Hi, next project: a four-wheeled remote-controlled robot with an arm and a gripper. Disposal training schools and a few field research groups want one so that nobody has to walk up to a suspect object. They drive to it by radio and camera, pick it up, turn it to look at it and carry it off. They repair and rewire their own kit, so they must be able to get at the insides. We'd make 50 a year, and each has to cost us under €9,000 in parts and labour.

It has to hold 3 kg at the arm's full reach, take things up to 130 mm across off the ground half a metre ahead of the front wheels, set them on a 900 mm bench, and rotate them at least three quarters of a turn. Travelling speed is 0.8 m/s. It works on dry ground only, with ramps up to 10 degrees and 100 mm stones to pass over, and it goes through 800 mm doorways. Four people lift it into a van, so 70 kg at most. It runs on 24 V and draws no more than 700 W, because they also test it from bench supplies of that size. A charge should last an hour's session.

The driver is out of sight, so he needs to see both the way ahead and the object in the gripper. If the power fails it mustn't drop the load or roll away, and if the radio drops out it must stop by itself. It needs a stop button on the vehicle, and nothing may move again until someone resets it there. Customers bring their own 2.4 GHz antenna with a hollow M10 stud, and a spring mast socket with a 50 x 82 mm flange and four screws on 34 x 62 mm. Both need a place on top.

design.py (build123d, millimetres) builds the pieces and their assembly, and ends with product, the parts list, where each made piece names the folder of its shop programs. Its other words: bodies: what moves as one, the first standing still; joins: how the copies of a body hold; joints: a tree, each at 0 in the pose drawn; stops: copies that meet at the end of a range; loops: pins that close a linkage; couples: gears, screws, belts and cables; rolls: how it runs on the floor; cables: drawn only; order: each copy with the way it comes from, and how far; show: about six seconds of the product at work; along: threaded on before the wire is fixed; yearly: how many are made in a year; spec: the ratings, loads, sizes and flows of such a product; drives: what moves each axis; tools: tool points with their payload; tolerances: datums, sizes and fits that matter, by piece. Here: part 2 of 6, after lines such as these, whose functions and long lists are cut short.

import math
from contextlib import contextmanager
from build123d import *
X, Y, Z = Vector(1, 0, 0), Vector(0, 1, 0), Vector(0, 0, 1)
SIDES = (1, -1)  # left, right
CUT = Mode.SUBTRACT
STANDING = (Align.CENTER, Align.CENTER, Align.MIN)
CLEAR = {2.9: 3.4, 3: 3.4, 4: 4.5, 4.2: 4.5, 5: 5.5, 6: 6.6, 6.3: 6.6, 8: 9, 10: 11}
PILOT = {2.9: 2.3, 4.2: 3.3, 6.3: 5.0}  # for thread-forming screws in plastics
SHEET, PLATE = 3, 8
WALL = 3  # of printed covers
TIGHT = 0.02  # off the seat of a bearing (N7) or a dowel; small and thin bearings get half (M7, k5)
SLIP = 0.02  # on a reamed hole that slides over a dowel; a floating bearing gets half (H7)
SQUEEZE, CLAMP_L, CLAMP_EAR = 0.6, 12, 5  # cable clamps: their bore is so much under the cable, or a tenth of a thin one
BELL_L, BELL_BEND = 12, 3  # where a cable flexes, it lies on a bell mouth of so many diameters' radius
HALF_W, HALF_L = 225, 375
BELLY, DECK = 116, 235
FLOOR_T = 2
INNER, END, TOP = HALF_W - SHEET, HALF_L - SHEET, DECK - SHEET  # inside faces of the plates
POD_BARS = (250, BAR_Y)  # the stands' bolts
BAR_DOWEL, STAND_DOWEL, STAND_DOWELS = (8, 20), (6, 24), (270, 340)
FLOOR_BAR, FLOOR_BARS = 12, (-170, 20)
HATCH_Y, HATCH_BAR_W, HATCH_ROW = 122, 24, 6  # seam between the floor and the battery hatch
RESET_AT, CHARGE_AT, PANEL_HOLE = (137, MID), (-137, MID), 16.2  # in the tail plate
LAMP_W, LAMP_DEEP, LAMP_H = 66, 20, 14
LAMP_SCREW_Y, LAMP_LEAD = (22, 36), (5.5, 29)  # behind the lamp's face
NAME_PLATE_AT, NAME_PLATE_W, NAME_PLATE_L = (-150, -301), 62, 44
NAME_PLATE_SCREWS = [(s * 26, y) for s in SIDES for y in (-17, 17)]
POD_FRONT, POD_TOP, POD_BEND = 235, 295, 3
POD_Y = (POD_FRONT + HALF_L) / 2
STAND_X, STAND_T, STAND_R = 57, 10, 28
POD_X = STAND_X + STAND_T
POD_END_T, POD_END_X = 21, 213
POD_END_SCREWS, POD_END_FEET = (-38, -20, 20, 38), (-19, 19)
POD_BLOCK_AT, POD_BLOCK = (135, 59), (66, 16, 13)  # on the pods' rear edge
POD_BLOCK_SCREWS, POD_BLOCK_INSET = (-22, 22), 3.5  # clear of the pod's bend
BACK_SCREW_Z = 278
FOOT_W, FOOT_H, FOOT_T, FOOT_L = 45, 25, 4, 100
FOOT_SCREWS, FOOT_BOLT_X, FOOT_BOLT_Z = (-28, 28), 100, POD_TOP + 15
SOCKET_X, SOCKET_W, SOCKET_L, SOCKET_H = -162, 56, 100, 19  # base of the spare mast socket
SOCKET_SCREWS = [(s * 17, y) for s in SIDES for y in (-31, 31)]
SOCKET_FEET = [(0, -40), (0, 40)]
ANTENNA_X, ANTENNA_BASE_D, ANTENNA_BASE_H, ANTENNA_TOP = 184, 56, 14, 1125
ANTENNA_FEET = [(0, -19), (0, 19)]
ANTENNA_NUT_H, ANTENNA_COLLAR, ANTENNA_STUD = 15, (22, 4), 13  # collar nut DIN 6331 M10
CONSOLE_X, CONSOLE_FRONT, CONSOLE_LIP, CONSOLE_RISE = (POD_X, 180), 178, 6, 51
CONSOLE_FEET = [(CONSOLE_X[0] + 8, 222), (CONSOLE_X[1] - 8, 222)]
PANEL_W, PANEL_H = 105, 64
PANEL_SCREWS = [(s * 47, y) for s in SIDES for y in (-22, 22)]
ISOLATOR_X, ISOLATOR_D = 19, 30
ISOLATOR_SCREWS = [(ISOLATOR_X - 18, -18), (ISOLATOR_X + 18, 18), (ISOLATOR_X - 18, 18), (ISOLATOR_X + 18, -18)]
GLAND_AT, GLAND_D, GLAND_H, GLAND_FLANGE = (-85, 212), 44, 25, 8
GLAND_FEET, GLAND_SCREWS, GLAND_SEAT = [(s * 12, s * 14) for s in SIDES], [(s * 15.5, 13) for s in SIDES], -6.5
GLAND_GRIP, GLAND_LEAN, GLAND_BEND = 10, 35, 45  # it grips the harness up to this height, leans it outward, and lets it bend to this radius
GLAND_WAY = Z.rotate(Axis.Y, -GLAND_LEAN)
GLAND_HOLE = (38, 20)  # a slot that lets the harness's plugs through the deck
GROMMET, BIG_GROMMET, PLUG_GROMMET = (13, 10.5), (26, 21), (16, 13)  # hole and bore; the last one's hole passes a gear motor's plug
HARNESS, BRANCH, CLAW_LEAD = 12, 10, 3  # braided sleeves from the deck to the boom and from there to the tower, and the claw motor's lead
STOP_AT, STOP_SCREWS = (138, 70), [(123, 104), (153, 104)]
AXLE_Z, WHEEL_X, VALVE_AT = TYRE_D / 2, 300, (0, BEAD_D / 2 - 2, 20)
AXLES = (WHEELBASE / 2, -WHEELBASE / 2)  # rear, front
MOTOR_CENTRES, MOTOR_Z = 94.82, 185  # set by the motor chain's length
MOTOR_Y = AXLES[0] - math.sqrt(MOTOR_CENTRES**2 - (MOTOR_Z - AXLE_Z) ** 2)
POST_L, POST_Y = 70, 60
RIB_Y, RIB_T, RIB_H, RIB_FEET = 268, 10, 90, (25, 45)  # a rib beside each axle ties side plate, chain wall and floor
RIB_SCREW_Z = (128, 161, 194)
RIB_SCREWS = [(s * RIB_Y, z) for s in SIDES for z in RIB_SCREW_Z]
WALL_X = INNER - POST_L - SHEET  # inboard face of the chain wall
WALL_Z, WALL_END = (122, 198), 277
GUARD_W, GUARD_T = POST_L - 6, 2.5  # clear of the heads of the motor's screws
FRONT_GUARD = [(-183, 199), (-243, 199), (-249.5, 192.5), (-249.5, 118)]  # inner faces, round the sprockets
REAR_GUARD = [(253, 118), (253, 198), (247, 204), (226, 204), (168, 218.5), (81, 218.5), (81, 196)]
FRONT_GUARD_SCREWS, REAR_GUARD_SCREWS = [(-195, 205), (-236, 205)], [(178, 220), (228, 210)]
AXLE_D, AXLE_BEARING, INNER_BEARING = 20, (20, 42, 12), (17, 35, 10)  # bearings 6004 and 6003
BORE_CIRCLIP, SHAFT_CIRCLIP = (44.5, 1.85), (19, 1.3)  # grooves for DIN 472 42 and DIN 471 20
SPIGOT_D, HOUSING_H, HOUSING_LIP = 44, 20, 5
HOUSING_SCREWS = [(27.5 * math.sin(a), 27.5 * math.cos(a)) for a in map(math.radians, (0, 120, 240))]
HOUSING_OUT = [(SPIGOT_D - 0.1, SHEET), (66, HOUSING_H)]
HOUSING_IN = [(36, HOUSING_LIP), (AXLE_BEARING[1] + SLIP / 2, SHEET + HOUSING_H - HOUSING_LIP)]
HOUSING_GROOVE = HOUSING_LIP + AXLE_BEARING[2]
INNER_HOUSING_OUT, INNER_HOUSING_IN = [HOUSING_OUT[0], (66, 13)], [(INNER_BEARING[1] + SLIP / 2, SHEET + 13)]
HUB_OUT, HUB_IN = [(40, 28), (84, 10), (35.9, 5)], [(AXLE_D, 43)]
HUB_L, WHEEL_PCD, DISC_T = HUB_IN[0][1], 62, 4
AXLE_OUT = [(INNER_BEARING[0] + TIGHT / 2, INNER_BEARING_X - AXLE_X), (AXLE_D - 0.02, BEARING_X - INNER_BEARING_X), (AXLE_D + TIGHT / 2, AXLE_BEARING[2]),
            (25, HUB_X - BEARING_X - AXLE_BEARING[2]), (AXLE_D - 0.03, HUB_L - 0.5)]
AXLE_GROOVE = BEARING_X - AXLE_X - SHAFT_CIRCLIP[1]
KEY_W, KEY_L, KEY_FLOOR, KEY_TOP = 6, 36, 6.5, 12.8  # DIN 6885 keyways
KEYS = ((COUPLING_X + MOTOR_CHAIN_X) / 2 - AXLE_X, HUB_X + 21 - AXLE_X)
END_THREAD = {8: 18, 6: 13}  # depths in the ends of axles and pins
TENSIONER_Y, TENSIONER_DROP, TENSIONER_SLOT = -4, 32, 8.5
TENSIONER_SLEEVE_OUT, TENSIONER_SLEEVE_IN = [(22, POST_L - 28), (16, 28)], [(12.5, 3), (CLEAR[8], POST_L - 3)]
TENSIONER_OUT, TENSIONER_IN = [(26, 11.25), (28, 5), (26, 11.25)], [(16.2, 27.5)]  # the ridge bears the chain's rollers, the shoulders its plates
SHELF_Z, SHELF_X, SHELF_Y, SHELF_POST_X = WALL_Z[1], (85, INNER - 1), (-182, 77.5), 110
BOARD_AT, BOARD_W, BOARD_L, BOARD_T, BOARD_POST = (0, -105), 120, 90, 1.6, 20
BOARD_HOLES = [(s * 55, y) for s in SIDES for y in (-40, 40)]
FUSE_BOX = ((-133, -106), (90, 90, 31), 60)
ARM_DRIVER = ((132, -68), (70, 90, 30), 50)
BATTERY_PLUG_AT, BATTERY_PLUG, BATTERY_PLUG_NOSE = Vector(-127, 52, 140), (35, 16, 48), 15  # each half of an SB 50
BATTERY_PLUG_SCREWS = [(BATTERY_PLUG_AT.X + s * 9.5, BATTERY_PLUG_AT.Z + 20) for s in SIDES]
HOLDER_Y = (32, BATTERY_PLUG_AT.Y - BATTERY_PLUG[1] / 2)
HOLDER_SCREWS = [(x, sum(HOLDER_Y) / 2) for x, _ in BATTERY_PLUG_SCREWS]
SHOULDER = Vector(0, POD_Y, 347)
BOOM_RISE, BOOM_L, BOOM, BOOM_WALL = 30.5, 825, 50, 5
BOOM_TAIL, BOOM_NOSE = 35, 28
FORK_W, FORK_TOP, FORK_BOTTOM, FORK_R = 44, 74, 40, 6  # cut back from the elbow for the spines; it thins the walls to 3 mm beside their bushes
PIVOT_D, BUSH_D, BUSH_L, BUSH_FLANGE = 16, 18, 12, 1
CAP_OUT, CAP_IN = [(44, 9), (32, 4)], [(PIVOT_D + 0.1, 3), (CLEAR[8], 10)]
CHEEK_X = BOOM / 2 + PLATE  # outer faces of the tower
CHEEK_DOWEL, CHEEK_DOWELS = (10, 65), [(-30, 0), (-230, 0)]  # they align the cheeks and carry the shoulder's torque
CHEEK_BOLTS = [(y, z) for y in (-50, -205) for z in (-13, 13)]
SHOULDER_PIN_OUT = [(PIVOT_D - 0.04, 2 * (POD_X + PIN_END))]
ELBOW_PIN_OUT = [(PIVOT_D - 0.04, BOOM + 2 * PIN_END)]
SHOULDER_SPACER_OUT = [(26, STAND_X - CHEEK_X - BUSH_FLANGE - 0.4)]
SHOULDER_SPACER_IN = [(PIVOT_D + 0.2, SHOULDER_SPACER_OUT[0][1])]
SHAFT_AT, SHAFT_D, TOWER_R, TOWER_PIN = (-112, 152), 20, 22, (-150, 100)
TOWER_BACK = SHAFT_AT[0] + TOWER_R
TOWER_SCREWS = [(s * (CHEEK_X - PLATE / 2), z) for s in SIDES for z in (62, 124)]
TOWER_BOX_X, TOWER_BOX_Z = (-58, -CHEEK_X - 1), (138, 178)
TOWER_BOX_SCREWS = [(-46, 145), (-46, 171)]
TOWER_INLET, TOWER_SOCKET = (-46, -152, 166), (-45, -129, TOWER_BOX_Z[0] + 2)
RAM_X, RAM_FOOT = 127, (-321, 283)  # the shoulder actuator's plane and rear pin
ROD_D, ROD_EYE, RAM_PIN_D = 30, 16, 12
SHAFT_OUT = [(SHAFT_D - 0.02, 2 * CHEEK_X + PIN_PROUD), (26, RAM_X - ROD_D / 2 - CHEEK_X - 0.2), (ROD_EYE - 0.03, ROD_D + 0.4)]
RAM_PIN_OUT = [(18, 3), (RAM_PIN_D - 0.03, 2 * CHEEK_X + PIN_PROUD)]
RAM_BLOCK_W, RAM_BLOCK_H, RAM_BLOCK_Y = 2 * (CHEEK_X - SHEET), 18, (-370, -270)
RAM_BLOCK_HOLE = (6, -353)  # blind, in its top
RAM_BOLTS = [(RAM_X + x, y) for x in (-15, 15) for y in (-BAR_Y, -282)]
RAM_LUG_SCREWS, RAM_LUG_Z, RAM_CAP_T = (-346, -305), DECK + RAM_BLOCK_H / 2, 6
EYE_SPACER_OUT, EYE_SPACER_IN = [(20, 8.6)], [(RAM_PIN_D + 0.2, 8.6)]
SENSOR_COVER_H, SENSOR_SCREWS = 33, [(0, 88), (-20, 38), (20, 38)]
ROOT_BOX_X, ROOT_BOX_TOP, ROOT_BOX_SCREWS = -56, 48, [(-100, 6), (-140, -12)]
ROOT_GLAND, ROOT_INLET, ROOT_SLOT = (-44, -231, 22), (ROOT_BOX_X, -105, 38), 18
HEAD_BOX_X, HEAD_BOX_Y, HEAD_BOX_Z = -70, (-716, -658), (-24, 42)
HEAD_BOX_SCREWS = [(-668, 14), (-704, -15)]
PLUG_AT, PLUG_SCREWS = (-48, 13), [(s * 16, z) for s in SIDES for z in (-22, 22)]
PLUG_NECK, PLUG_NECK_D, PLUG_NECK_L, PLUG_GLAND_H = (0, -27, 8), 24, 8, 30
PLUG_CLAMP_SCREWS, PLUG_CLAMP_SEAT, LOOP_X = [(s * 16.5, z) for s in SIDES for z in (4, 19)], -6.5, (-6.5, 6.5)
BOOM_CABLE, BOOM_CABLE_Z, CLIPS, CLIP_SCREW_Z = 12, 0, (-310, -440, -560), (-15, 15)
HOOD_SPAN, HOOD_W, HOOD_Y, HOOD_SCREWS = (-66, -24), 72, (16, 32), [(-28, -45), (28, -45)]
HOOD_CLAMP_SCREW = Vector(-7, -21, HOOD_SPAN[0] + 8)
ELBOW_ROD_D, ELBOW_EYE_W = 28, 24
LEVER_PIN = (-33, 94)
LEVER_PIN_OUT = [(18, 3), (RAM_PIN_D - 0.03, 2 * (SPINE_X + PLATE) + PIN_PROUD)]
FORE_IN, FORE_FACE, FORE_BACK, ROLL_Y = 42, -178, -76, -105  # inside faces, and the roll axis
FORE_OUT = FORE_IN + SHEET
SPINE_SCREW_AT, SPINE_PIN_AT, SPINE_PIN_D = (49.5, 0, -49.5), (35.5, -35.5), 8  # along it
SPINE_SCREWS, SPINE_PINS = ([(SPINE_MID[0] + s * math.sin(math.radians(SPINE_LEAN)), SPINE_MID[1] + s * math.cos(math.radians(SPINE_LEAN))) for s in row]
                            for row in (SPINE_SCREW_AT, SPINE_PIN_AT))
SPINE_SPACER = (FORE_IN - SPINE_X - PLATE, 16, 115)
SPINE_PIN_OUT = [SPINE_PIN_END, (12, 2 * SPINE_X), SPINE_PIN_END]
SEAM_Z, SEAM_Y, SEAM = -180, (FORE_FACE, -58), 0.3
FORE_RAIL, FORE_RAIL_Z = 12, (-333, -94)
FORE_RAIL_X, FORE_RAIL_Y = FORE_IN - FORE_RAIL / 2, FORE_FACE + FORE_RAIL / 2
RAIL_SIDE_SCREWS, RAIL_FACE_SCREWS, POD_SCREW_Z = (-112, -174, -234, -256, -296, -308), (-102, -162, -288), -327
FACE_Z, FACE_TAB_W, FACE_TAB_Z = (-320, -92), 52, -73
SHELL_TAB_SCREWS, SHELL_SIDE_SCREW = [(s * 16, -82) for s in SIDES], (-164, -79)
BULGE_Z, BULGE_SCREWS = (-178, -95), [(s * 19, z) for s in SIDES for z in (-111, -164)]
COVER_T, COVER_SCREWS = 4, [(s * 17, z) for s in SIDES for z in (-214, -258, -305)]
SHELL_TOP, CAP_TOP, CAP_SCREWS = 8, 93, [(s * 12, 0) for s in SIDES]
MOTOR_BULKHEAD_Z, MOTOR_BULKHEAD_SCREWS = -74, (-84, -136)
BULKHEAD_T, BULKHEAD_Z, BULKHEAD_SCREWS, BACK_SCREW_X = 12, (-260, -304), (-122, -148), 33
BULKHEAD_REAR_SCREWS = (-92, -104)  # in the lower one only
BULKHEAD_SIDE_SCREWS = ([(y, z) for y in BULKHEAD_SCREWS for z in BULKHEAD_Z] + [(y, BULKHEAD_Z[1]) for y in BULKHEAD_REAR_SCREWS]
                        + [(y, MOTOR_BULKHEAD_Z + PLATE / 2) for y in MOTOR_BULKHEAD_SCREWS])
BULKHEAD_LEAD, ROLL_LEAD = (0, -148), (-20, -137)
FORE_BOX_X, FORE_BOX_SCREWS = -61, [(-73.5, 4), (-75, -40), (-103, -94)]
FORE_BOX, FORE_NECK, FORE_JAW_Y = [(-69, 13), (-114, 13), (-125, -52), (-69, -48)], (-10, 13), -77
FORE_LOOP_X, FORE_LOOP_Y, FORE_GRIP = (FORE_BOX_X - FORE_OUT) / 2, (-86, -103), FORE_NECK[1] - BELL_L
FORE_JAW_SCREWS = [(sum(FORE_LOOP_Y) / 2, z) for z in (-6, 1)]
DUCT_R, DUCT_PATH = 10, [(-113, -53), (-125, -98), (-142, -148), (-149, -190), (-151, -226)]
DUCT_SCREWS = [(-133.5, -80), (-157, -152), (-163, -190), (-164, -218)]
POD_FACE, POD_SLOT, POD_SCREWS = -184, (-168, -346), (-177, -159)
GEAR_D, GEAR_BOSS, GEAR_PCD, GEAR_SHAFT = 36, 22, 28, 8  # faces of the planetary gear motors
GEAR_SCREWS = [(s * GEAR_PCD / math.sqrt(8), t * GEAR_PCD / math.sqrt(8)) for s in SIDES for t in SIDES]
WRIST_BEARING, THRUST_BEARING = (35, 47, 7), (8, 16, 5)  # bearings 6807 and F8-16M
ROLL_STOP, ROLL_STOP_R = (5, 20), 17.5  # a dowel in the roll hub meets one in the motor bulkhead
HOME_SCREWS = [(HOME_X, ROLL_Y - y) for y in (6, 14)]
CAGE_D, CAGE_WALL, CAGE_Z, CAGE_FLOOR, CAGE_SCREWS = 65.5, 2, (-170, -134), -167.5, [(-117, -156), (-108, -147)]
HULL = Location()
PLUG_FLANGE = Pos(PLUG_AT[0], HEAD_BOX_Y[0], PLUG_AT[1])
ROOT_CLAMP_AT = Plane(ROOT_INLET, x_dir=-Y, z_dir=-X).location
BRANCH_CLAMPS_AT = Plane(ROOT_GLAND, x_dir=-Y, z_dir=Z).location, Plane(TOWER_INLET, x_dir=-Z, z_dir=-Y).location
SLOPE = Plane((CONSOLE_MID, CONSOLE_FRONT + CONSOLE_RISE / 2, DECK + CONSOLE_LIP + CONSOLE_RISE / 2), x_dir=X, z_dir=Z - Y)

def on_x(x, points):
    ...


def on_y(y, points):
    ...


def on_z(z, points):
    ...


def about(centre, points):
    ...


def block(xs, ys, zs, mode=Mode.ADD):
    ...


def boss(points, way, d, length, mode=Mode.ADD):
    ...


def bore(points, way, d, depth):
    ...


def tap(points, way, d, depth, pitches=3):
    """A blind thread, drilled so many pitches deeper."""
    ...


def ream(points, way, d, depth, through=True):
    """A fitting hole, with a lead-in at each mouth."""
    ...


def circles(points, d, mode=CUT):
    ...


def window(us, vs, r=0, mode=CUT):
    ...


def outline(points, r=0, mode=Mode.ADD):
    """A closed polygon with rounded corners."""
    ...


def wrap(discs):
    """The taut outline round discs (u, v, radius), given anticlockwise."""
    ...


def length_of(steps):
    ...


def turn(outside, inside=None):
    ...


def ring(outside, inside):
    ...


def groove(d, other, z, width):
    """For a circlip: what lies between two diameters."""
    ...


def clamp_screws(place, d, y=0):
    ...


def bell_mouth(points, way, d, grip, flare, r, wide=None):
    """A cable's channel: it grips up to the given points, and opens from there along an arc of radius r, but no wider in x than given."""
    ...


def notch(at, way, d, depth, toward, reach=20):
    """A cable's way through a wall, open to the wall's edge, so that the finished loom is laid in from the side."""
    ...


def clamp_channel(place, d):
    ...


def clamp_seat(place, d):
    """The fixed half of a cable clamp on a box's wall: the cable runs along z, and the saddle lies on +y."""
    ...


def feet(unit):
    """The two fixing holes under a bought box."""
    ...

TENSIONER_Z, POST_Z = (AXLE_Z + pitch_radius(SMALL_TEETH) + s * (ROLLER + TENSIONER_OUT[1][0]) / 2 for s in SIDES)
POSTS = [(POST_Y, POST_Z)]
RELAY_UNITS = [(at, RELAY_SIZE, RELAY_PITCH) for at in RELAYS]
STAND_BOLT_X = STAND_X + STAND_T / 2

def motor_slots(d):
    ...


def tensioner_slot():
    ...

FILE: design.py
def make_lamp_housing():
    with BuildPart() as housing:
        with BuildSketch():
            half = LAMP_W / 2
            outline([(-half, 0), (half, 0), (half, LAMP_DEEP), (10, LAMP_DEEP), (10, 42), (-10, 42), (-10, LAMP_DEEP), (-half, LAMP_DEEP)], 2.5)
        extrude(amount=LAMP_H)
        chamfer(housing.edges().group_by(Axis.Z)[-1], 1)
        block((-27.2, 27.2), (0, 10), (2.8, 11.2), CUT)  # the lamp bar
        x, y = LAMP_LEAD
        boss([(x, y, 0)], -Z, 7, SHEET + 1)  # lines the deck's hole for the lead
        bore([(x, y, 0)], -Z, 3.6, SHEET + 1)
        block((x - 2, x + 2), (10, y + 2), (0, 9.5), CUT)
        bore([(0, y, 0) for y in LAMP_SCREW_Y], Z, PILOT[2.9], 9)
    return housing.part


def make_name_plate():
    with BuildPart() as plate:
        with BuildSketch():
            RectangleRounded(NAME_PLATE_W, NAME_PLATE_L, 3)
            circles(NAME_PLATE_SCREWS, CLEAR[3])
        extrude(amount=1)
    return plate.part


def make_ram_block():
    half = RAM_BLOCK_W / 2
    with BuildPart() as base:
        block((-half, half), RAM_BLOCK_Y, (0, RAM_BLOCK_H))
        tap([(x - RAM_X, y, 0) for x, y in RAM_BOLTS], Z, 6, 13.5, pitches=2)  # for a bottoming tap: the drill's point stays under the top face
        bore([(*RAM_BLOCK_HOLE, RAM_BLOCK_H)], -Z, 3.3, 6)
        for s in SIDES:
            tap([(s * half, y, RAM_BLOCK_H / 2) for y in RAM_LUG_SCREWS], -s * X, 6, 15)
    return base.part


def make_ram_lug():
    with BuildPart() as lug:
        with BuildSketch(Plane.YZ):
            front, rear = RAM_BLOCK_Y[0] + 2, RAM_BLOCK_Y[1] - 14
            wrap([(front, DECK + 3, 2), (rear, DECK + 3, 2), (rear, DECK + RAM_BLOCK_H, 2), (*RAM_FOOT, 15), (front, DECK + RAM_BLOCK_H - 1, 2)])
            circles([RAM_FOOT], RAM_PIN_D)
            circles([(y, RAM_LUG_Z) for y in RAM_LUG_SCREWS], CLEAR[6])
        extrude(amount=SHEET)
    return lug.part


def make_ram_cap():
    """Covers the block's sawn end."""
    with BuildPart() as cap:
        block((-CHEEK_X, CHEEK_X), (-RAM_CAP_T, 0), (0, RAM_BLOCK_H))
        chamfer(cap.edges().group_by(Axis.Y)[0], 1)
    return cap.part


def make_stand():
    with BuildPart() as stand:
        with BuildSketch(Plane.YZ):
            window((POD_FRONT, END), (DECK, POD_TOP), mode=Mode.ADD)
            wrap([(POD_Y - 46, POD_TOP - 6, 8), (POD_Y + 46, POD_TOP - 6, 8), (SHOULDER.Y, SHOULDER.Z, STAND_R)])
            circles([(POD_Y + y, FOOT_BOLT_Z) for y in FOOT_SCREWS], 5)
        extrude(amount=STAND_T)
        ream([SHOULDER], X, PIVOT_D, STAND_T)
        ream([(STAND_T / 2, y, DECK) for y in STAND_DOWELS], Z, STAND_DOWEL[0] - TIGHT, STAND_DOWEL[1] / 2 + 2, False)
        tap([(STAND_T / 2, y, DECK) for y in POD_BARS], Z, 6, 19)
        tap([(STAND_T / 2, END, BACK_SCREW_Z)], -Y, 4, 9)
    return stand.part


def make_foot():
    """An angle that ties the stand to the pod's top."""
    with BuildPart() as foot:
        with BuildSketch(Plane.XZ):
            outline([(0, 0), (FOOT_W, 0), (FOOT_W, FOOT_T), (FOOT_T, FOOT_T), (FOOT_T, FOOT_H), (0, FOOT_H)])
        extrude(amount=FOOT_L / 2, both=True)
        bore([(0, y, FOOT_BOLT_Z - POD_TOP) for y in FOOT_SCREWS], X, CLEAR[5], FOOT_T)
        bore([(FOOT_BOLT_X - POD_X, y, 0) for y in FOOT_SCREWS], Z, CLEAR[5], FOOT_T)
    return foot.part


def pod(holes):
    """An upturned channel about its own middle in y, with x as on the left of the hull."""
    half, high = HALF_L - POD_Y, POD_TOP - DECK
    with BuildPart() as cover:
        with BuildSketch(Plane.YZ.offset(POD_X)):
            window((-half, half), (-high, high), POD_BEND + SHEET, Mode.ADD)
            window((SHEET - half, half - SHEET), (SHEET - high, high - SHEET), POD_BEND)
            window((-half, half), (-high, 0))
        extrude(amount=HALF_W - POD_X)
        for points, d in holes + [([(FOOT_BOLT_X, y) for y in FOOT_SCREWS], CLEAR[5]), ([(POD_END_X, y) for y in POD_END_SCREWS], CLEAR[4.2])]:
            bore(on_z(high, points), -Z, d, SHEET)
    return cover.part


def pod_block_screws(side):
    return [(POD_BLOCK_AT[0] + x, side * (POD_BLOCK_AT[1] - POD_BLOCK_INSET)) for x in POD_BLOCK_SCREWS]


def make_left_pod():
    return pod([(about((ANTENNA_X, 0), ANTENNA_FEET), CLEAR[4.2]), ([(ANTENNA_X, 0)], CLEAR[10]), (pod_block_screws(1), CLEAR[2.9])])


def make_right_pod():
    return pod([(about((-SOCKET_X, 0), SOCKET_FEET), CLEAR[4.2]), (pod_block_screws(-1), CLEAR[2.9])])


def make_pod_block():
    with BuildPart() as block_:
        with BuildSketch():
            RectangleRounded(*POD_BLOCK[:2], 2.5)
        extrude(amount=POD_BLOCK[2])
        chamfer(block_.edges().group_by(Axis.Z)[-1], 1)
        bore([(x, -POD_BLOCK_INSET, 0) for x in POD_BLOCK_SCREWS], Z, PILOT[2.9], 9)
    return block_.part


def make_pod_end():
    half, high = HALF_L - POD_Y - SHEET - 0.5, POD_TOP - DECK - SHEET
    with BuildPart() as end:
        block((HALF_W - POD_END_T, HALF_W), (-half, half), (0, high))
        chamfer(end.edges().filter_by(Axis.X).group_by(Axis.Z)[-1], POD_BEND)
        block((HALF_W - POD_END_T, HALF_W - WALL), (WALL - half, half - WALL), (13, high - 13), CUT)
        bore([(POD_END_X, y, high) for y in POD_END_SCREWS], -Z, PILOT[4.2], 13)
        bore([(POD_END_X, y, 0) for y in POD_END_FEET], Z, PILOT[4.2], 13)
    return end.part


def make_back_plate():
    with BuildPart() as plate:
        with BuildSketch(Plane.XZ):
            window((0.4 - POD_X, POD_X - 0.4), (DECK + 0.3, POD_TOP), 1, Mode.ADD)
            circles([(s * STAND_BOLT_X, BACK_SCREW_Z) for s in SIDES], CLEAR[4])
        extrude(amount=SHEET)
    return plate.part


def make_socket_base():
    with BuildPart() as base:
        with BuildSketch():
            RectangleRounded(SOCKET_W, SOCKET_L, 2)
            circles([(0, 0)], 36)
        extrude(amount=SOCKET_H)
        bore(on_z(SOCKET_H, SOCKET_SCREWS), -Z, PILOT[4.2], 14)
        bore(on_z(0, SOCKET_FEET), Z, PILOT[4.2], 13)
    return base.part


def make_socket_plate():
    with BuildPart() as plate:
        with BuildSketch():
            RectangleRounded(SOCKET_W, SOCKET_L, 2)
            circles(SOCKET_SCREWS, CLEAR[4.2])
        extrude(amount=SHEET)
    return plate.part


def make_antenna_base():
    with BuildPart() as base:
        Cylinder(ANTENNA_BASE_D / 2, ANTENNA_BASE_H, align=STANDING)
        fillet(base.edges().group_by(Axis.Z)[-1], 3)
        with BuildSketch():
            RegularPolygon(8.2, 6, major_radius=False)  # holds the collar nut, on which the antenna seats
        extrude(amount=ANTENNA_BASE_H, mode=CUT)
        bore([(0, 0, 0)], Z, ANTENNA_COLLAR[0] + 0.6, ANTENNA_COLLAR[1])
        bore(on_z(0, ANTENNA_FEET), Z, PILOT[4.2], 11.5)
    return base.part


def make_console():
    top = DECK + CONSOLE_LIP + CONSOLE_RISE
    with BuildPart() as console:
        with BuildSketch(Plane.YZ.offset(CONSOLE_X[0])):
            outline([(CONSOLE_FRONT, DECK), (POD_FRONT - 0.5, DECK), (POD_FRONT - 0.5, top), (CONSOLE_FRONT + CONSOLE_RISE, top), (CONSOLE_FRONT, DECK + CONSOLE_LIP)])
        extrude(amount=CONSOLE_X[1] - CONSOLE_X[0])
        block((CONSOLE_X[0] + 15, CONSOLE_X[1] - 15), (CONSOLE_FRONT + 6, POD_FRONT - 2.5), (DECK, top - 5), CUT)
        bore([SLOPE.from_local_coords(p) for p in PANEL_SCREWS], -SLOPE.z_dir, PILOT[2.9], 9)
        bore(on_z(DECK, CONSOLE_FEET), Z, PILOT[4.2], 13)
    return console.part


def make_console_panel():
    with BuildPart() as panel:
        with BuildSketch():
            RectangleRounded(PANEL_W, PANEL_H, 2)
            circles(PANEL_SCREWS, CLEAR[2.9])
            circles([(ISOLATOR_X, 0)], ISOLATOR_D + 1)
            circles(ISOLATOR_SCREWS, 3)
        extrude(amount=SHEET)
    return panel.part


def gland_half(keep):
    """Two halves squeeze the harness, which leaves through a bell mouth; their spigot lines the deck's slot."""
    with BuildPart(mode=Mode.PRIVATE) as gland:
        Cylinder(GLAND_D / 2, GLAND_FLANGE, align=STANDING)
        with BuildSketch(Plane.XY.offset(GLAND_FLANGE)):
            Circle(15)
            RectangleRounded(GLAND_D - 2, -2 * GLAND_SEAT, 4)
        extrude(amount=GLAND_H - GLAND_FLANGE)
        boss([(0, 0, 11), (0, 0, 19)], Z, 36, 4)
        with BuildSketch():
            SlotOverall(*(size - 0.5 for size in GLAND_HOLE))
        extrude(amount=-SHEET)
        bell_mouth([GLAND_GRIP * Z], GLAND_WAY, HARNESS, GLAND_H, GLAND_H, GLAND_BEND)
        bore(on_z(0, GLAND_FEET), Z, CLEAR[3], GLAND_FLANGE)
        bore(on_z(GLAND_FLANGE, GLAND_FEET), Z, 6.2, GLAND_H)
        block((-GLAND_D, GLAND_D), (0, -keep * GLAND_D), (-SHEET, GLAND_H), CUT)
    add(gland.part)


def make_deck_gland():
    with BuildPart() as gland:
        gland_half(1)
        bore(on_y(0, GLAND_SCREWS), Y, PILOT[2.9], 15)
    return gland.part


def make_deck_clamp():
    """The front half: both screws are driven from this side, away from the pod."""
    with BuildPart() as clamp:
        gland_half(-1)
        bore(on_y(0, GLAND_SCREWS), -Y, CLEAR[2.9], -GLAND_SEAT)
        bore(on_y(GLAND_SEAT, GLAND_SCREWS), -Y, 6.4, 15)
    return clamp.part


def make_stop_bracket():
    x, y = STOP_AT
    with BuildPart() as bracket:
        with BuildSketch():
            window((x - 23, x + 23), (y - 23, STOP_SCREWS[0][1] + 8), 6, Mode.ADD)
            circles([STOP_AT], 22.3)  # standard hole for 22 mm control gear
            circles(STOP_SCREWS, CLEAR[4])
        extrude(amount=SHEET)
    return bracket.part


def shelf(side, corners, units):
    """It also covers the chain between the two guards."""
    with BuildPart() as plate:
        with BuildSketch():
            outline([(side * x, y) for x, y in corners][::side], 4)
            window((side * (WALL_X - 6), side * HALF_W), (TENSIONER_Y - 16, TENSIONER_Y + 16), 2)  # the tensioner stands in this notch
            circles([(side * SHELF_POST_X, y) for y in FLOOR_BARS] + [p for unit in units for p in feet(unit)], CLEAR[4])
            if side < 0:
                circles(HOLDER_SCREWS, CLEAR[2.9])
        extrude(amount=FLOOR_T)
    return plate.part


def make_left_shelf():
    (inner, outer), (front, rear), step = SHELF_X, SHELF_Y, FLOOR_BARS[1] + 12  # cut back under the stop button
    return shelf(1, [(inner, front), (outer, front), (outer, rear), (WALL_X, rear), (WALL_X, step), (inner, step)], [ARM_DRIVER])


def make_right_shelf():
    (inner, outer), (front, rear), step = SHELF_X, SHELF_Y, HOLDER_Y[1] - 0.5  # cut back for the battery's plug
    return shelf(-1, [(inner, front), (outer, front), (outer, rear), (WALL_X, rear), (WALL_X, step), (inner, step)], [FUSE_BOX, *RELAY_UNITS])


def make_plug_holder():
    """Hangs under the right shelf, and carries the fixed half of the battery's plug."""
    x, half = BATTERY_PLUG_AT.X, BATTERY_PLUG[0] / 2
    with BuildPart() as holder:
        block((x - half, x + half), HOLDER_Y, (BATTERY_PLUG_AT.Z + 10, SHELF_Z))
        bore(on_z(SHELF_Z, HOLDER_SCREWS), -Z, PILOT[2.9], 9)
        bore(on_y(HOLDER_Y[1], BATTERY_PLUG_SCREWS), -Y, PILOT[2.9], 9)
    return holder.part


def make_control_board():
    with BuildPart() as board:
        with BuildSketch():
            Rectangle(BOARD_W, BOARD_L)
            circles(BOARD_HOLES, 3.2)
        extrude(amount=BOARD_T)
    return board.part


# ================================================================ wheel drive, all
def make_chain_wall():
    low, high = WALL_Z
    with BuildPart() as wall:
        with BuildSketch(Plane.YZ):
            outline([(-WALL_END, low), (WALL_END, low), (WALL_END, high + 7), (226, high + 7), (MOTOR_Y + 48, MOTOR_Z + 36),
                     (MOTOR_Y - 38, MOTOR_Z + 36), (MOTOR_Y - 38, high), (-190, high), (-194, high + 4), (-WALL_END, high + 4)], 2)
            window((TENSIONER_Y - 13, TENSIONER_Y + 13), (low, TENSIONER_Z + 13), 2, Mode.ADD)
            tensioner_slot()
            for y in AXLES:
                circles([(y, AXLE_Z)], SPIGOT_D + 0.2)
                circles(about((y, AXLE_Z), HOUSING_SCREWS), CLEAR[5])
            circles(POSTS, CLEAR[6])
            circles(RIB_SCREWS, CLEAR[5])
            circles([(MOTOR_Y, MOTOR_Z)], 52)
            motor_slots(CLEAR[6])  # the motor slides to tension its chain
            for y, wide in (*[(y, FLOOR_BAR) for y in FLOOR_BARS], (HATCH_Y, HATCH_BAR_W)):
                window((y - wide / 2 - 1, y + wide / 2 + 1), (BELLY, BELLY + FLOOR_BAR + 1), 1)
        extrude(amount=SHEET)
    return wall.part


def make_tie_rib():
    with BuildPart() as rib:
        block((0, POST_L), (-RIB_T / 2, RIB_T / 2), (BELLY, BELLY + RIB_H))
        for x, way in ((0, X), (POST_L, -X)):
            tap([(x, 0, z) for z in RIB_SCREW_Z], way, 5, 14.5)
        tap([(x, 0, BELLY) for x in RIB_FEET], Z, 4, 9.5)
    return rib.part


def guard(inside, screws):
    """A band between the side plate and the chain wall, which keeps fingers from the sprockets; it fits either side."""
    ways = [(Vector(b) - Vector(a)).normalized().rotate(Axis.Z, -90) for a, b in zip(inside, inside[1:])]
    outside = [Vector(at) + (a + b) * GUARD_T / (1 + a.dot(b)) for at, a, b in zip(inside, ways[:1] + ways, ways + ways[-1:])]
    with BuildPart() as band:
        with BuildSketch(Plane.YZ):
            outline(outside + inside[::-1])
            circles(screws, 9, Mode.ADD)
        extrude(amount=GUARD_W)
        for x, way in ((0, X), (GUARD_W, -X)):
            bore(on_x(x, screws), way, PILOT[2.9], 9)
    return band.part


def make_front_guard():
    return guard(FRONT_GUARD, FRONT_GUARD_SCREWS)


def make_rear_guard():
    return guard(REAR_GUARD, REAR_GUARD_SCREWS)


def make_bearing_housing():
    with BuildPart() as housing:
        turn(HOUSING_OUT, HOUSING_IN)  # seat for a 6004
        groove(BORE_CIRCLIP[0], AXLE_D, HOUSING_GROOVE, BORE_CIRCLIP[1])
        tap(on_z(SHEET, [(z, y) for y, z in HOUSING_SCREWS]), Z, 5, 14.5)
    return housing.part


def make_inner_housing():
    with BuildPart() as housing:
        turn(INNER_HOUSING_OUT, INNER_HOUSING_IN)  # seat for a 6003
        bore(on_z(SHEET, [(z, y) for y, z in HOUSING_SCREWS]), Z, 5, INNER_HOUSING_OUT[1][1])
    return housing.part


def make_axle():
    with BuildPart() as axle:
        turn(AXLE_OUT)
        groove(SHAFT_CIRCLIP[0], 2 * AXLE_D, AXLE_GROOVE, SHAFT_CIRCLIP[1])
        tap([(0, 0, 0)], Z, 8, END_THREAD[8])
        tap([(0, 0, length_of(AXLE_OUT))], -Z, 8, END_THREAD[8])
        with BuildSketch(Plane.YZ.offset(KEY_FLOOR)):
            with Locations(*[(0, z) for z in KEYS]):
                SlotOverall(KEY_L, KEY_W, rotation=90)
        extrude(amount=KEY_W, mode=CUT)
    return axle.part


def wheel_bolts():
    return [(s * WHEEL_PCD / math.sqrt(8), t * WHEEL_PCD / math.sqrt(8)) for s in SIDES for t in SIDES]


def make_wheel_hub():
    with BuildPart() as hub:
        turn(HUB_OUT, HUB_IN)
        block((0, KEY_TOP), (-KEY_W / 2, KEY_W / 2), (0, HUB_L), CUT)
        bore(on_z(HUB_OUT[0][1], wheel_bolts()), Z, 8, HUB_OUT[1][1])
    return hub.part


def make_tensioner():
    return ring(TENSIONER_OUT, TENSIONER_IN)


def make_tensioner_sleeve():
    return ring(TENSIONER_SLEEVE_OUT, TENSIONER_SLEEVE_IN)


def make_wall_post():
    """It spaces the chain wall from the side plate, and is the axle of the roller under the upper run."""
    return pin(TENSIONER_SLEEVE_OUT, 6, 2)


# ================================================================ boom
def make_boom():
    half = BOOM / 2
    with BuildPart() as boom:
        with BuildSketch(Plane.XZ.offset(-BOOM_TAIL)):
            Rectangle(BOOM, BOOM)
            Rectangle(BOOM - 2 * BOOM_WALL, BOOM - 2 * BOOM_WALL, mode=CUT)
        extrude(amount=BOOM_TAIL + BOOM_L + BOOM_NOSE)
        for s, back in ((1, FORK_TOP), (-1, FORK_BOTTOM)):
            with BuildSketch():
                window((-FORK_W / 2, FORK_W / 2), (-BOOM_L - 2 * BOOM_NOSE, back - BOOM_L), FORK_R, Mode.ADD)
            extrude(amount=s * half, mode=CUT)
        bore([(-half, 0, 0)], X, BUSH_D + 0.5, BOOM)
        ream([(-half, -BOOM_L, 0)], X, PIVOT_D, BOOM)
        ream(on_x(-half, CHEEK_DOWELS), X, CHEEK_DOWEL[0] + SLIP, BOOM)
        bore(on_x(-half, CHEEK_BOLTS), X, CLEAR[6], BOOM)
        bore(on_x(-half, HEAD_BOX_SCREWS + [(y, z) for y in CLIPS for z in CLIP_SCREW_Z]), X, 3, BOOM_WALL)
    return boom.part


def make_tower_cheek():
    with BuildPart() as cheek:
        with BuildSketch(Plane.YZ):
            window((-250, 30), (1 - BOOM / 2, BOOM / 2 - 1), 8, Mode.ADD)
            wrap([(-196, 10, 8), (TOWER_BACK - 8, 10, 8), (*SHAFT_AT, TOWER_R), (*TOWER_PIN, 20)])
            circles(CHEEK_BOLTS, CLEAR[6])
            circles(ROOT_BOX_SCREWS, 4)
        extrude(amount=PLATE)
        for points, d in (([(0, 0)], BUSH_D), ([SHAFT_AT], SHAFT_D), ([TOWER_PIN], RAM_PIN_D), (CHEEK_DOWELS, CHEEK_DOWEL[0] - TIGHT)):
            ream(on_x(0, points), X, d, PLATE)
        tap([(PLATE / 2, TOWER_BACK, z) for x, z in TOWER_SCREWS if x > 0], -Y, 4, 9)
    return cheek.part


def make_tower_plate():
    with BuildPart() as plate:
        with BuildSketch(Plane.XZ):
            half, (waist, top) = -TOWER_BOX_X[0], TOWER_BOX_Z
            outline([(-44, 50), (44, 50), (half, waist), (half, top), (-half, top), (-half, waist)], 4)
            circles(TOWER_SCREWS, CLEAR[4])
            circles(TOWER_BOX_SCREWS, CLEAR[2.9])
        extrude(amount=SHEET)
    return plate.part


def make_tower_box():
    """Holds the elbow actuator's socket, and hides the end of the cross shaft."""
    (out, inn), high, front = TOWER_BOX_X, TOWER_BOX_Z[1], TOWER_BACK - 52
    with BuildPart() as box:
        block(TOWER_BOX_X, (front, TOWER_BACK), TOWER_BOX_Z)
        chamfer(box.edges().group_by(Axis.X)[0], 1.5)
        boss([TOWER_INLET], Y, 22, front - TOWER_INLET[1])
        block((out + WALL, inn), (front + WALL, TOWER_BACK - 9), (TOWER_SOCKET[2], high - WALL), CUT)
        bore([(inn, *SHAFT_AT)], -X, 25, 3)
        bore([TOWER_SOCKET], -Z, PANEL_HOLE, WALL)
        notch(TOWER_INLET, Y, BRANCH + 1, front + WALL - TOWER_INLET[1], X)
        clamp_seat(BRANCH_CLAMPS_AT[1], BRANCH)
        bore(on_y(TOWER_BACK, TOWER_BOX_SCREWS), -Y, PILOT[2.9], 9)
    return box.part

def make_root_box():
    """The harness forks in it, without a joint, to the tower and to the head of the boom."""
    out, face, (_, y, z) = ROOT_BOX_X, -CHEEK_X, ROOT_INLET
    with BuildPart() as box:
        block((out, face), (-150, -88), (-23, ROOT_BOX_TOP))
        chamfer(box.edges().group_by(Axis.X)[0], 1.5)
        block((out, face), (-246, -150), (-23, 22))
        block((out + WALL, face), (-147, -91), (-20, ROOT_BOX_TOP - WALL), CUT)
        block((out + WALL, face), (-243, -140), (-20, 19), CUT)
        boss(on_x(out + WALL, ROOT_BOX_SCREWS), X, 10, face - out - WALL)
        bore(on_x(out, ROOT_BOX_SCREWS), X, CLEAR[4], face - out)
        bore([ROOT_INLET], X, HARNESS + 1, WALL)
        block((out, face), (y - ROOT_SLOT / 2, y + ROOT_SLOT / 2), (z, ROOT_BOX_TOP), CUT)  # the harness is laid in here
        notch(ROOT_GLAND, -Z, BRANCH + 1, WALL, X)
        notch((ROOT_GLAND[0] + 2, -246, BOOM_CABLE_Z), Y, BOOM_CABLE + 1, WALL, X)
        clamp_seat(ROOT_CLAMP_AT, HARNESS)
        clamp_seat(BRANCH_CLAMPS_AT[0], BRANCH)
    return box.part


def saddle(d):
    """The loose half of a cable clamp."""
    with BuildPart() as clamp:
        with BuildSketch(Plane.XY.offset(0.3)):
            Circle(d / 2 + 4)
            window((-d / 2 - 9.5, d / 2 + 9.5), (-CLAMP_EAR, CLAMP_EAR), 2, Mode.ADD)
            window((-d - 10, d + 10), (-d - 10, 0))
        extrude(amount=CLAMP_L - 0.3)
        clamp_channel(HULL, d)
        bore(clamp_screws(HULL, d), Y, CLEAR[2.9], CLAMP_EAR)
        bore(clamp_screws(HULL, d, CLAMP_EAR), Y, 6, d)
    return clamp.part


def make_harness_clamp():
    """Its tongue shuts the slot in the root box."""
    half, top = ROOT_SLOT / 2 - 0.3, ROOT_BOX_TOP - ROOT_INLET[2]
    with BuildPart() as clamp:
        block((-half, half), (0.3, top), (-WALL, 0.3))
        bore([(0, 0, 0.3)], -Z, HARNESS + 1, WALL + 0.3)
        block((-half, half), (top - 2, top), (ROOT_BOX_X + CHEEK_X + 0.3, 0))
        add(saddle(HARNESS))
    return clamp.part


def make_branch_clamp():
    return saddle(BRANCH)


def make_cable_clip():
    """A saddle on the boom's right face, x = 0."""
    r = (BOOM_CABLE - SQUEEZE) / 2
    with BuildPart() as clip:
        with BuildSketch(Plane.XZ):
            window((-4, 0), (-21, 21), mode=Mode.ADD)
            window((-r, 0), (-r - WALL, r + WALL), mode=Mode.ADD)
            circles([(-r, 0)], 2 * (r + WALL), Mode.ADD)
            window((0, r), (-21, 21))
            circles([(-r, 0)], 2 * r)
            window((-r, 0), (-r, r))
        extrude(amount=22, both=True)
        bore([(0, 0, z) for z in CLIP_SCREW_Z], -X, CLEAR[3], 4)
    return clip.part


def make_head_box():
    (front, rear), (low, high), face = HEAD_BOX_Y, HEAD_BOX_Z, -BOOM / 2
    with BuildPart() as box:
        block((HEAD_BOX_X, face), HEAD_BOX_Y, HEAD_BOX_Z)
        chamfer(box.edges().group_by(Axis.X)[0], 1.5)
        block((HEAD_BOX_X + WALL, face), (front + 8, rear - WALL), (low + WALL, BOOM / 2 - 2), CUT)
        boss(on_x(HEAD_BOX_X + WALL, HEAD_BOX_SCREWS), X, 10, face - HEAD_BOX_X - WALL)
        bore(on_x(HEAD_BOX_X, HEAD_BOX_SCREWS), X, CLEAR[3], face - HEAD_BOX_X)
        bore(on_x(HEAD_BOX_X, HEAD_BOX_SCREWS), X, 6.2, 4)
        notch((face - 8, rear, BOOM_CABLE_Z), -Y, BOOM_CABLE + 1, WALL, X)
        bore(on_y(front, [PLUG_AT]), Y, 20, 8)
        notch(PLUG_FLANGE.position, Y, BOOM_CABLE + 1, 8, X, face - PLUG_AT[0])
        bore(on_y(front, about(PLUG_AT, PLUG_SCREWS)), Y, PILOT[2.9], 8)
    return box.part


def plug_gland(keep):
    """Two halves that close on the right-angle plug's neck and on the two elbow loops, which leave through bell mouths."""
    grip = PLUG_GLAND_H - BELL_L
    with BuildPart(mode=Mode.PRIVATE) as gland:
        with BuildSketch():
            SlotCenterToCenter(12, 30)
        extrude(amount=PLUG_GLAND_H)
        with BuildSketch(Plane.XY.offset(16)):
            SlotCenterToCenter(12, 35)
        extrude(amount=6)
        bore([(0, 0, 0)], Z, PLUG_NECK_D, PLUG_NECK_L)
        bell_mouth([(x, 0, grip) for x in LOOP_X], Z, BOOM_CABLE, grip - PLUG_NECK_L, BELL_L, BELL_BEND * BOOM_CABLE, BOOM_CABLE + 2)
        block((-30, 30), (keep * 0.4, -keep * 30), (0, PLUG_GLAND_H), CUT)
    add(gland.part)


def make_plug_gland():
    with BuildPart() as gland:
        plug_gland(1)
        bore(on_y(0, PLUG_CLAMP_SCREWS), Y, PILOT[2.9], 8)
    return gland.part


def make_plug_clamp():
    with BuildPart() as clamp:
        plug_gland(-1)
        bore(on_y(0, PLUG_CLAMP_SCREWS), -Y, CLEAR[2.9], 20)
        bore(on_y(PLUG_CLAMP_SEAT, PLUG_CLAMP_SCREWS), -Y, 6.4, 20)
    return clamp.part


def make_pivot_cap():
    return ring(CAP_OUT, CAP_IN)


def pin(steps, thread, ends):
    with BuildPart() as part:
        turn(steps)
        for z, way in [(length_of(steps), -Z), (0, Z)][:ends]:
            tap([(0, 0, z)], way, thread, END_THREAD[thread])
    return part.part


def make_shoulder_pin():
    return pin(SHOULDER_PIN_OUT, 8, 2)


def make_elbow_pin():
    return pin(ELBOW_PIN_OUT, 8, 2)


def make_cross_shaft():
    return pin(SHAFT_OUT, 8, 2)


def make_ram_pin():
    return pin(RAM_PIN_OUT, 6, 1)


def make_lever_pin():
    return pin(LEVER_PIN_OUT, 6, 1)


def make_shoulder_spacer():
    return ring(SHOULDER_SPACER_OUT, SHOULDER_SPACER_IN)


def make_eye_spacer():
    return ring(EYE_SPACER_OUT, EYE_SPACER_IN)


def sensor_cover_outline():
    wrap([(-26, 31, 5), (26, 31, 5), (0, 76, 24)])


def make_sensor_cover():
    """Over the potentiometer at the foot of the shoulder actuator."""
    with BuildPart() as cover:
        with BuildSketch():
            sensor_cover_outline()
            circles([(0, 60)], 38)
            circles(SENSOR_SCREWS, CLEAR[3])
        extrude(amount=SENSOR_COVER_H)
    return cover.part


def make_sensor_lid():
    with BuildPart() as lid:
        with BuildSketch():
            sensor_cover_outline()
            circles(SENSOR_SCREWS, CLEAR[3])
        extrude(amount=SHEET)
    return lid.part


def make_rod_hood():
    """Clamped on the elbow actuator's rod, behind its eye."""
    rear = HOOD_SPAN[0]
    with BuildPart() as hood:
        block((-HOOD_W / 2, HOOD_W / 2), HOOD_Y, HOOD_SPAN)
        chamfer(hood.edges().filter_by(Axis.Y), 3)
        block((-22, 22), (HOOD_Y[0] + WALL, HOOD_Y[1]), (rear + WALL, HOOD_SPAN[1] - WALL), CUT)
        boss([(0, 0, rear)], Z, 36, 16)
        block((-10, 10), (0, HOOD_Y[0]), (rear, rear + 16))
        block((-7, 9.5), (-26, 0), (rear, rear + 16))
        bore([(0, 0, rear)], Z, ELBOW_ROD_D + 0.1, 16)
        block((-0.75, 0.75), (-26, 0), (rear, rear + 16), CUT)
        bore([HOOD_CLAMP_SCREW], X, CLEAR[2.9], 7)
        bore([HOOD_CLAMP_SCREW], X, PILOT[2.9], 17)
        bore(on_y(HOOD_Y[1], HOOD_SCREWS), -Y, PILOT[2.9], 9)
    return hood.part


def make_hood_lid():
    with BuildPart() as lid:
        with BuildSketch(Plane.XZ):
            window((-HOOD_W / 2, HOOD_W / 2), HOOD_SPAN, 4, Mode.ADD)
            circles(HOOD_SCREWS, CLEAR[2.9])
        extrude(amount=SHEET)
    return lid.part


# ================================================================ forearm
def make_spine():
    with BuildPart() as spine:
        with BuildSketch(Plane.YZ):
            wrap([(*SPINE_SCREWS[-1], 8), (0, 0, 24), (*LEVER_PIN, 20), (-62, 50, 10)])
            circles(SPINE_SCREWS, 5)
        extrude(amount=PLATE)
        for points, d in (([(0, 0)], BUSH_D), ([LEVER_PIN], RAM_PIN_D), (SPINE_PINS, SPINE_PIN_D)):
            ream(on_x(0, points), X, d, PLATE)
    return spine.part


def make_spine_spacer():
    thick, wide, long = SPINE_SPACER
    with BuildPart() as spacer:
        block((0, thick), (-wide / 2, wide / 2), (-long / 2, long / 2))
        bore([(0, 0, z) for z in SPINE_SCREW_AT], X, CLEAR[5], thick)
        ream([(0, 0, z) for z in SPINE_PIN_AT], X, SPINE_PIN_D, thick)
    return spacer.part


def make_spine_pin():
    """Through both spines, their spacers and the forearm's sides: it aligns them and carries the elbow's torque."""
    return ring(SPINE_PIN_OUT, None)


def make_forearm_side():
    with BuildPart() as side:
        with BuildSketch(Plane.YZ):
            outline([(-33, -44), (-68, -44), (-68, 11), (-106, 11), (-122, -59), (-169, -71), (FORE_FACE, -87), (FORE_FACE, -322), (-197, -331),
                     (-190, -364), (-135, -358), (-128, -315), (-70, -315), (-58, -181)], 3)
            window((-108, -78), (-293, -185), 3)
            with Locations(POD_SLOT):
                SlotCenterToCenter(POD_SCREWS[1] - POD_SCREWS[0], CLEAR[4.2], mode=CUT)
            circles(SPINE_SCREWS, CLEAR[5])
            circles(SPINE_PINS, SPINE_PIN_D)
            circles([(FORE_RAIL_Y, z) for z in RAIL_SIDE_SCREWS] + BULKHEAD_SIDE_SCREWS + [SHELL_SIDE_SCREW], CLEAR[4])
            circles(FORE_BOX_SCREWS + DUCT_SCREWS, 3)
            circles(CAGE_SCREWS, CLEAR[2.9])
            circles([DUCT_PATH[-1]], PLUG_GROMMET[0])
        extrude(amount=SHEET)
        block((0, SEAM), SEAM_Y, (SEAM_Z - SEAM / 2, SEAM_Z + SEAM / 2), CUT)  # the seam is an engraved line
    return side.part


def make_forearm_rail():
    half = FORE_RAIL / 2
    with BuildPart() as rail:
        block((-half, half), (-half, half), FORE_RAIL_Z)
        bore([(-half, 0, z) for z in RAIL_SIDE_SCREWS], X, 4, FORE_RAIL)
        bore([(0, -half, z) for z in (*RAIL_FACE_SCREWS, POD_SCREW_Z)], Y, 4, FORE_RAIL)
    return rail.part


def make_face_plate():
    (low, high), tab = FACE_Z, FACE_TAB_W / 2
    with BuildPart() as plate:
        with BuildSketch(Plane.XZ):
            outline([(-FORE_OUT, low), (FORE_OUT, low), (FORE_OUT, high), (tab, high), (tab, FACE_TAB_Z), (-tab, FACE_TAB_Z), (-tab, high), (-FORE_OUT, high)], 1.5)
            window((-12, 12), (BULGE_Z[0] + 8, BULGE_Z[1] - 8), 5)  # the roll motor's lead passes the coil here
            circles([(s * FORE_RAIL_X, z) for s in SIDES for z in RAIL_FACE_SCREWS] + SHELL_TAB_SCREWS, CLEAR[4])
            circles(BULGE_SCREWS + COVER_SCREWS, 3)
        extrude(amount=SHEET)
    return plate.part


def make_forearm_back():
    with BuildPart() as plate:
        with BuildSketch(Plane.XZ):
            window((0.4 - FORE_IN, FORE_IN - 0.4), (-314, -172), 2, Mode.ADD)
            circles([(s * BACK_SCREW_X, z) for s in SIDES for z in BULKHEAD_Z], CLEAR[4])
        extrude(amount=SHEET)
    return plate.part


def make_motor_bulkhead():
    with BuildPart() as bulkhead:
        with BuildSketch():
            window((-FORE_IN, FORE_IN), (-149, FORE_BACK), 2, Mode.ADD)
            window((-32, 32), (ROLL_LEAD[1] - PLUG_GROMMET[0] / 2 - PLATE, FORE_BACK), 2, Mode.ADD)
            circles([(0, ROLL_Y)], GEAR_BOSS + 0.4)
            circles(about((0, ROLL_Y), GEAR_SCREWS), CLEAR[3])
            circles([ROLL_LEAD], PLUG_GROMMET[0])
            circles(HOME_SCREWS, 3)
        extrude(amount=PLATE)
        ream([(0, ROLL_Y - ROLL_STOP_R, 0)], Z, ROLL_STOP[0] - TIGHT, PLATE)
        for s in SIDES:
            tap([(s * FORE_IN, y, PLATE / 2) for y in MOTOR_BULKHEAD_SCREWS], -s * X, 4, 9)
    return bulkhead.part


def make_bearing_bulkhead():
    half = BULKHEAD_T / 2
    with BuildPart() as bulkhead:
        with BuildSketch(Plane.XY.offset(-half)):
            window((-FORE_IN, FORE_IN), (FORE_FACE + FORE_RAIL + 0.5, FORE_BACK), 2, Mode.ADD)
            circles([(0, ROLL_Y)], 43)
            circles([BULKHEAD_LEAD], 14)
        extrude(amount=BULKHEAD_T)
        ream([(0, ROLL_Y, half)], -Z, WRIST_BEARING[1] - TIGHT / 2, WRIST_BEARING[2], False)  # seat for a 6807
        for s in SIDES:
            tap([(s * FORE_IN, y, 0) for y in BULKHEAD_SCREWS + BULKHEAD_REAR_SCREWS], -s * X, 4, 9)
        tap([(s * BACK_SCREW_X, FORE_BACK, 0) for s in SIDES], -Y, 4, 9)
    return bulkhead.part


def hollow_loft(rows, wall=0, mode=Mode.ADD):
    """Rows (z, half width, front y, rear y, corner radius) from below; with wall, the room inside them."""
    with BuildPart(mode=Mode.PRIVATE) as body:
        for z, half, front, rear, r in rows:
            with BuildSketch(Plane.XY.offset(z)):
                window((wall - half, half - wall), (front + wall, rear - wall), r - wall, Mode.ADD)
        loft(ruled=True)
    add(body.part, mode=mode)


SHELL_ROWS = [(FACE_Z[1] + 0.3, FORE_IN - 0.2, FORE_FACE - SHEET, FORE_BACK, 6), (-66, FORE_IN - 0.2, FORE_FACE - SHEET, FORE_BACK, 6),
              (-56, FORE_IN - 1.5, FORE_FACE, FORE_BACK, 7), (-8, 27, -148, FORE_BACK, 9), (SHELL_TOP, 27, -148, FORE_BACK, 9)]


def make_taper_shell():
    low = SHELL_ROWS[0][0]
    with BuildPart() as shell:
        hollow_loft(SHELL_ROWS)
        hollow_loft(SHELL_ROWS, WALL, CUT)
        block((-FORE_IN, FORE_IN), (-150, FORE_BACK), (low, MOTOR_BULKHEAD_Z + PLATE + 0.5), CUT)
        block((3 - FORE_IN, FORE_IN - 3), (FORE_FACE, FORE_FACE + 12), (low, FACE_TAB_Z + 2))
        for s in SIDES:
            block((s * (FORE_IN - 2), s * (FORE_IN - 13)), (FORE_FACE + 2, SHELL_SIDE_SCREW[0] + 6), (low, FACE_TAB_Z))
            bore(on_x(s * FORE_IN, [SHELL_SIDE_SCREW]), -s * X, PILOT[4.2], 13)
        block((-FACE_TAB_W / 2 - 0.4, FACE_TAB_W / 2 + 0.4), (FORE_FACE - SHEET, FORE_FACE), (low, FACE_TAB_Z + 0.4), CUT)
        bore(on_y(FORE_FACE, SHELL_TAB_SCREWS), Y, PILOT[4.2], 12)
        bore(on_y(SHELL_ROWS[-1][2], CAP_SCREWS), Y, CLEAR[2.9], WALL)
    return shell.part


CAP_ROWS = [(SHELL_TOP, 26, -146, -78, 19), (CAP_TOP - 5, 24, -143, -79, 19), (CAP_TOP - 1.5, 22.5, -141.5, -80.5, 17.5), (CAP_TOP, 19, -138, -84, 14)]
CAP_CHANNEL = [(-21, -116, SHELL_TOP + 2), (-20, -117, 45), (-16, -124, 70), (-9, -136, 80)]


def make_top_cap():
    """Over the roll motor; the rib on its right side is the way of the motor's lead."""
    with BuildPart() as cap:
        hollow_loft(CAP_ROWS)
        with BuildSketch(Plane.XY.offset(SHELL_TOP)):
            window((-29, 29), (-149, FORE_BACK + 1), 9, Mode.ADD)
        extrude(amount=7)
        block((-22, 22), (-92, FORE_BACK + 2), (SHELL_TOP, CAP_TOP - 4))
        with BuildLine() as channel:
            Spline(*CAP_CHANNEL)
        with BuildSketch(Plane(channel.line @ 0, z_dir=channel.line % 0)):
            Circle(10)
        sweep()
        with Locations(channel.line @ 1):
            Sphere(10.2)
        hollow_loft([CAP_ROWS[0], CAP_ROWS[1]], WALL, CUT)
        block((-15, 15), (-144.7, -137), (-6, SHELL_TOP + 6))  # tongue inside the shell
        bore(on_y(-145, CAP_SCREWS), Y, PILOT[2.9], 8)
    return cap.part


def make_bulge_cover():
    """y = 0 is the face plate's front."""
    low, high = BULGE_Z
    with BuildPart() as cover:
        with BuildSketch(Plane.XY.offset(low)):
            circles([(0, 4)], 31, Mode.ADD)
            window((-24, 24), (-WALL, 0), mode=Mode.ADD)
            window((-24, 24), (0, 24))
        extrude(amount=high - low)
        bore([(0, 4, low + WALL)], Z, 25, high - low - 2 * WALL)
        bore(on_y(0, BULGE_SCREWS), -Y, CLEAR[3], WALL)
    return cover.part


def make_face_cover():
    with BuildPart() as cover:
        block((-FORE_OUT, FORE_OUT), (-COVER_T, 0), (FACE_Z[0], BULGE_Z[0] - 0.4))
        fillet(cover.edges().filter_by(Axis.Z).group_by(Axis.Y)[0], 3)
        with BuildSketch(Plane.XZ):
            edge = [(17, -227), (15, -250), (10, -258), (14, -268), (8, -305)]
            outline(edge + [(-x, z) for x, z in edge[::-1]], 4)
        extrude(amount=COVER_T, mode=CUT)
        bore(on_y(0, COVER_SCREWS), -Y, CLEAR[3], COVER_T)
        bore([(s * FORE_RAIL_X, 0, RAIL_FACE_SCREWS[-1]) for s in SIDES], -Y, 8.5, 2.6)
    return cover.part


def forearm_box_body():
    with BuildSketch(Plane.YZ.offset(-FORE_OUT), mode=Mode.PRIVATE) as side:
        outline(FORE_BOX, 3)
    extrude(side.sketch, FORE_BOX_X + FORE_OUT)
    bell_mouth([(FORE_LOOP_X, y, FORE_GRIP) for y in FORE_LOOP_Y], Z, BOOM_CABLE, FORE_GRIP - FORE_NECK[0], BELL_L, BELL_BEND * BOOM_CABLE, BOOM_CABLE + 0.6)


def make_forearm_box():
    """Its neck and jaw close round the elbow loops; their leads run on through it into the duct."""
    out, face, neck = FORE_BOX_X, -FORE_OUT, FORE_NECK[0]
    with BuildPart() as box:
        forearm_box_body()
        with BuildSketch(Plane.YZ.offset(face)):
            outline([(-72, -40), (-102, -40), (-101, -62), (-110, -100), (-100, -104), (-86, -58), (-72, -56)], 2)
        extrude(amount=-5)
        with BuildSketch(Plane.YZ.offset(face)):
            outline([(-78, neck), (-111, neck), (-121, -53), (-104, -53), (-78, -26)])
        extrude(amount=out - face + 2, mode=CUT)
        block((FORE_LOOP_X, face), (-130, FORE_JAW_Y + 0.2), (neck - 0.2, FORE_NECK[1]), CUT)
        bore(on_x(FORE_LOOP_X, FORE_JAW_SCREWS), -X, PILOT[2.9], 6.5)
        bore(on_x(face, FORE_BOX_SCREWS), -X, CLEAR[3], face - out)
    return box.part


def make_forearm_jaw():
    with BuildPart() as jaw:
        forearm_box_body()
        block((FORE_LOOP_X, -FORE_OUT), (-130, FORE_JAW_Y), FORE_NECK, Mode.INTERSECT)
        bore(on_x(FORE_LOOP_X, FORE_JAW_SCREWS), X, CLEAR[2.9], 8)
        bore(on_x(FORE_LOOP_X + 4, FORE_JAW_SCREWS), X, 6.2, 4)
    return jaw.part


def make_duct():
    """A half-round channel with ears; x = 0 is the side plate's face."""
    with BuildPart() as duct:
        boss(on_x(0, DUCT_SCREWS), -X, 13, 4)
        boss(on_x(0, DUCT_PATH[-1:]), -X, PLUG_GROMMET[0] + 7, 3)
        for r, mode in ((DUCT_R, Mode.ADD), (DUCT_R - 2, CUT)):
            with BuildLine(Plane.YZ.offset(-2)) as path:
                Spline(*DUCT_PATH)
            with BuildSketch(Plane(path.line @ 0, z_dir=path.line % 0)):
                Circle(r)
            sweep(mode=mode)
            with Locations(path.line @ 1):
                Sphere(r + 0.2, rotation=(0, 90, 0), mode=mode)
        block((0, 2 * DUCT_R), (-200, -90), (-250, -40), CUT)
        bore(on_x(0, DUCT_PATH[-1:]), -X, PLUG_GROMMET[0] + 3, 1.5)  # for the grommet's lip
        bore(on_x(0, DUCT_SCREWS), -X, CLEAR[3], 4)
        bore(on_x(-4, DUCT_SCREWS), -X, 6.4, DUCT_R)
    return duct.part
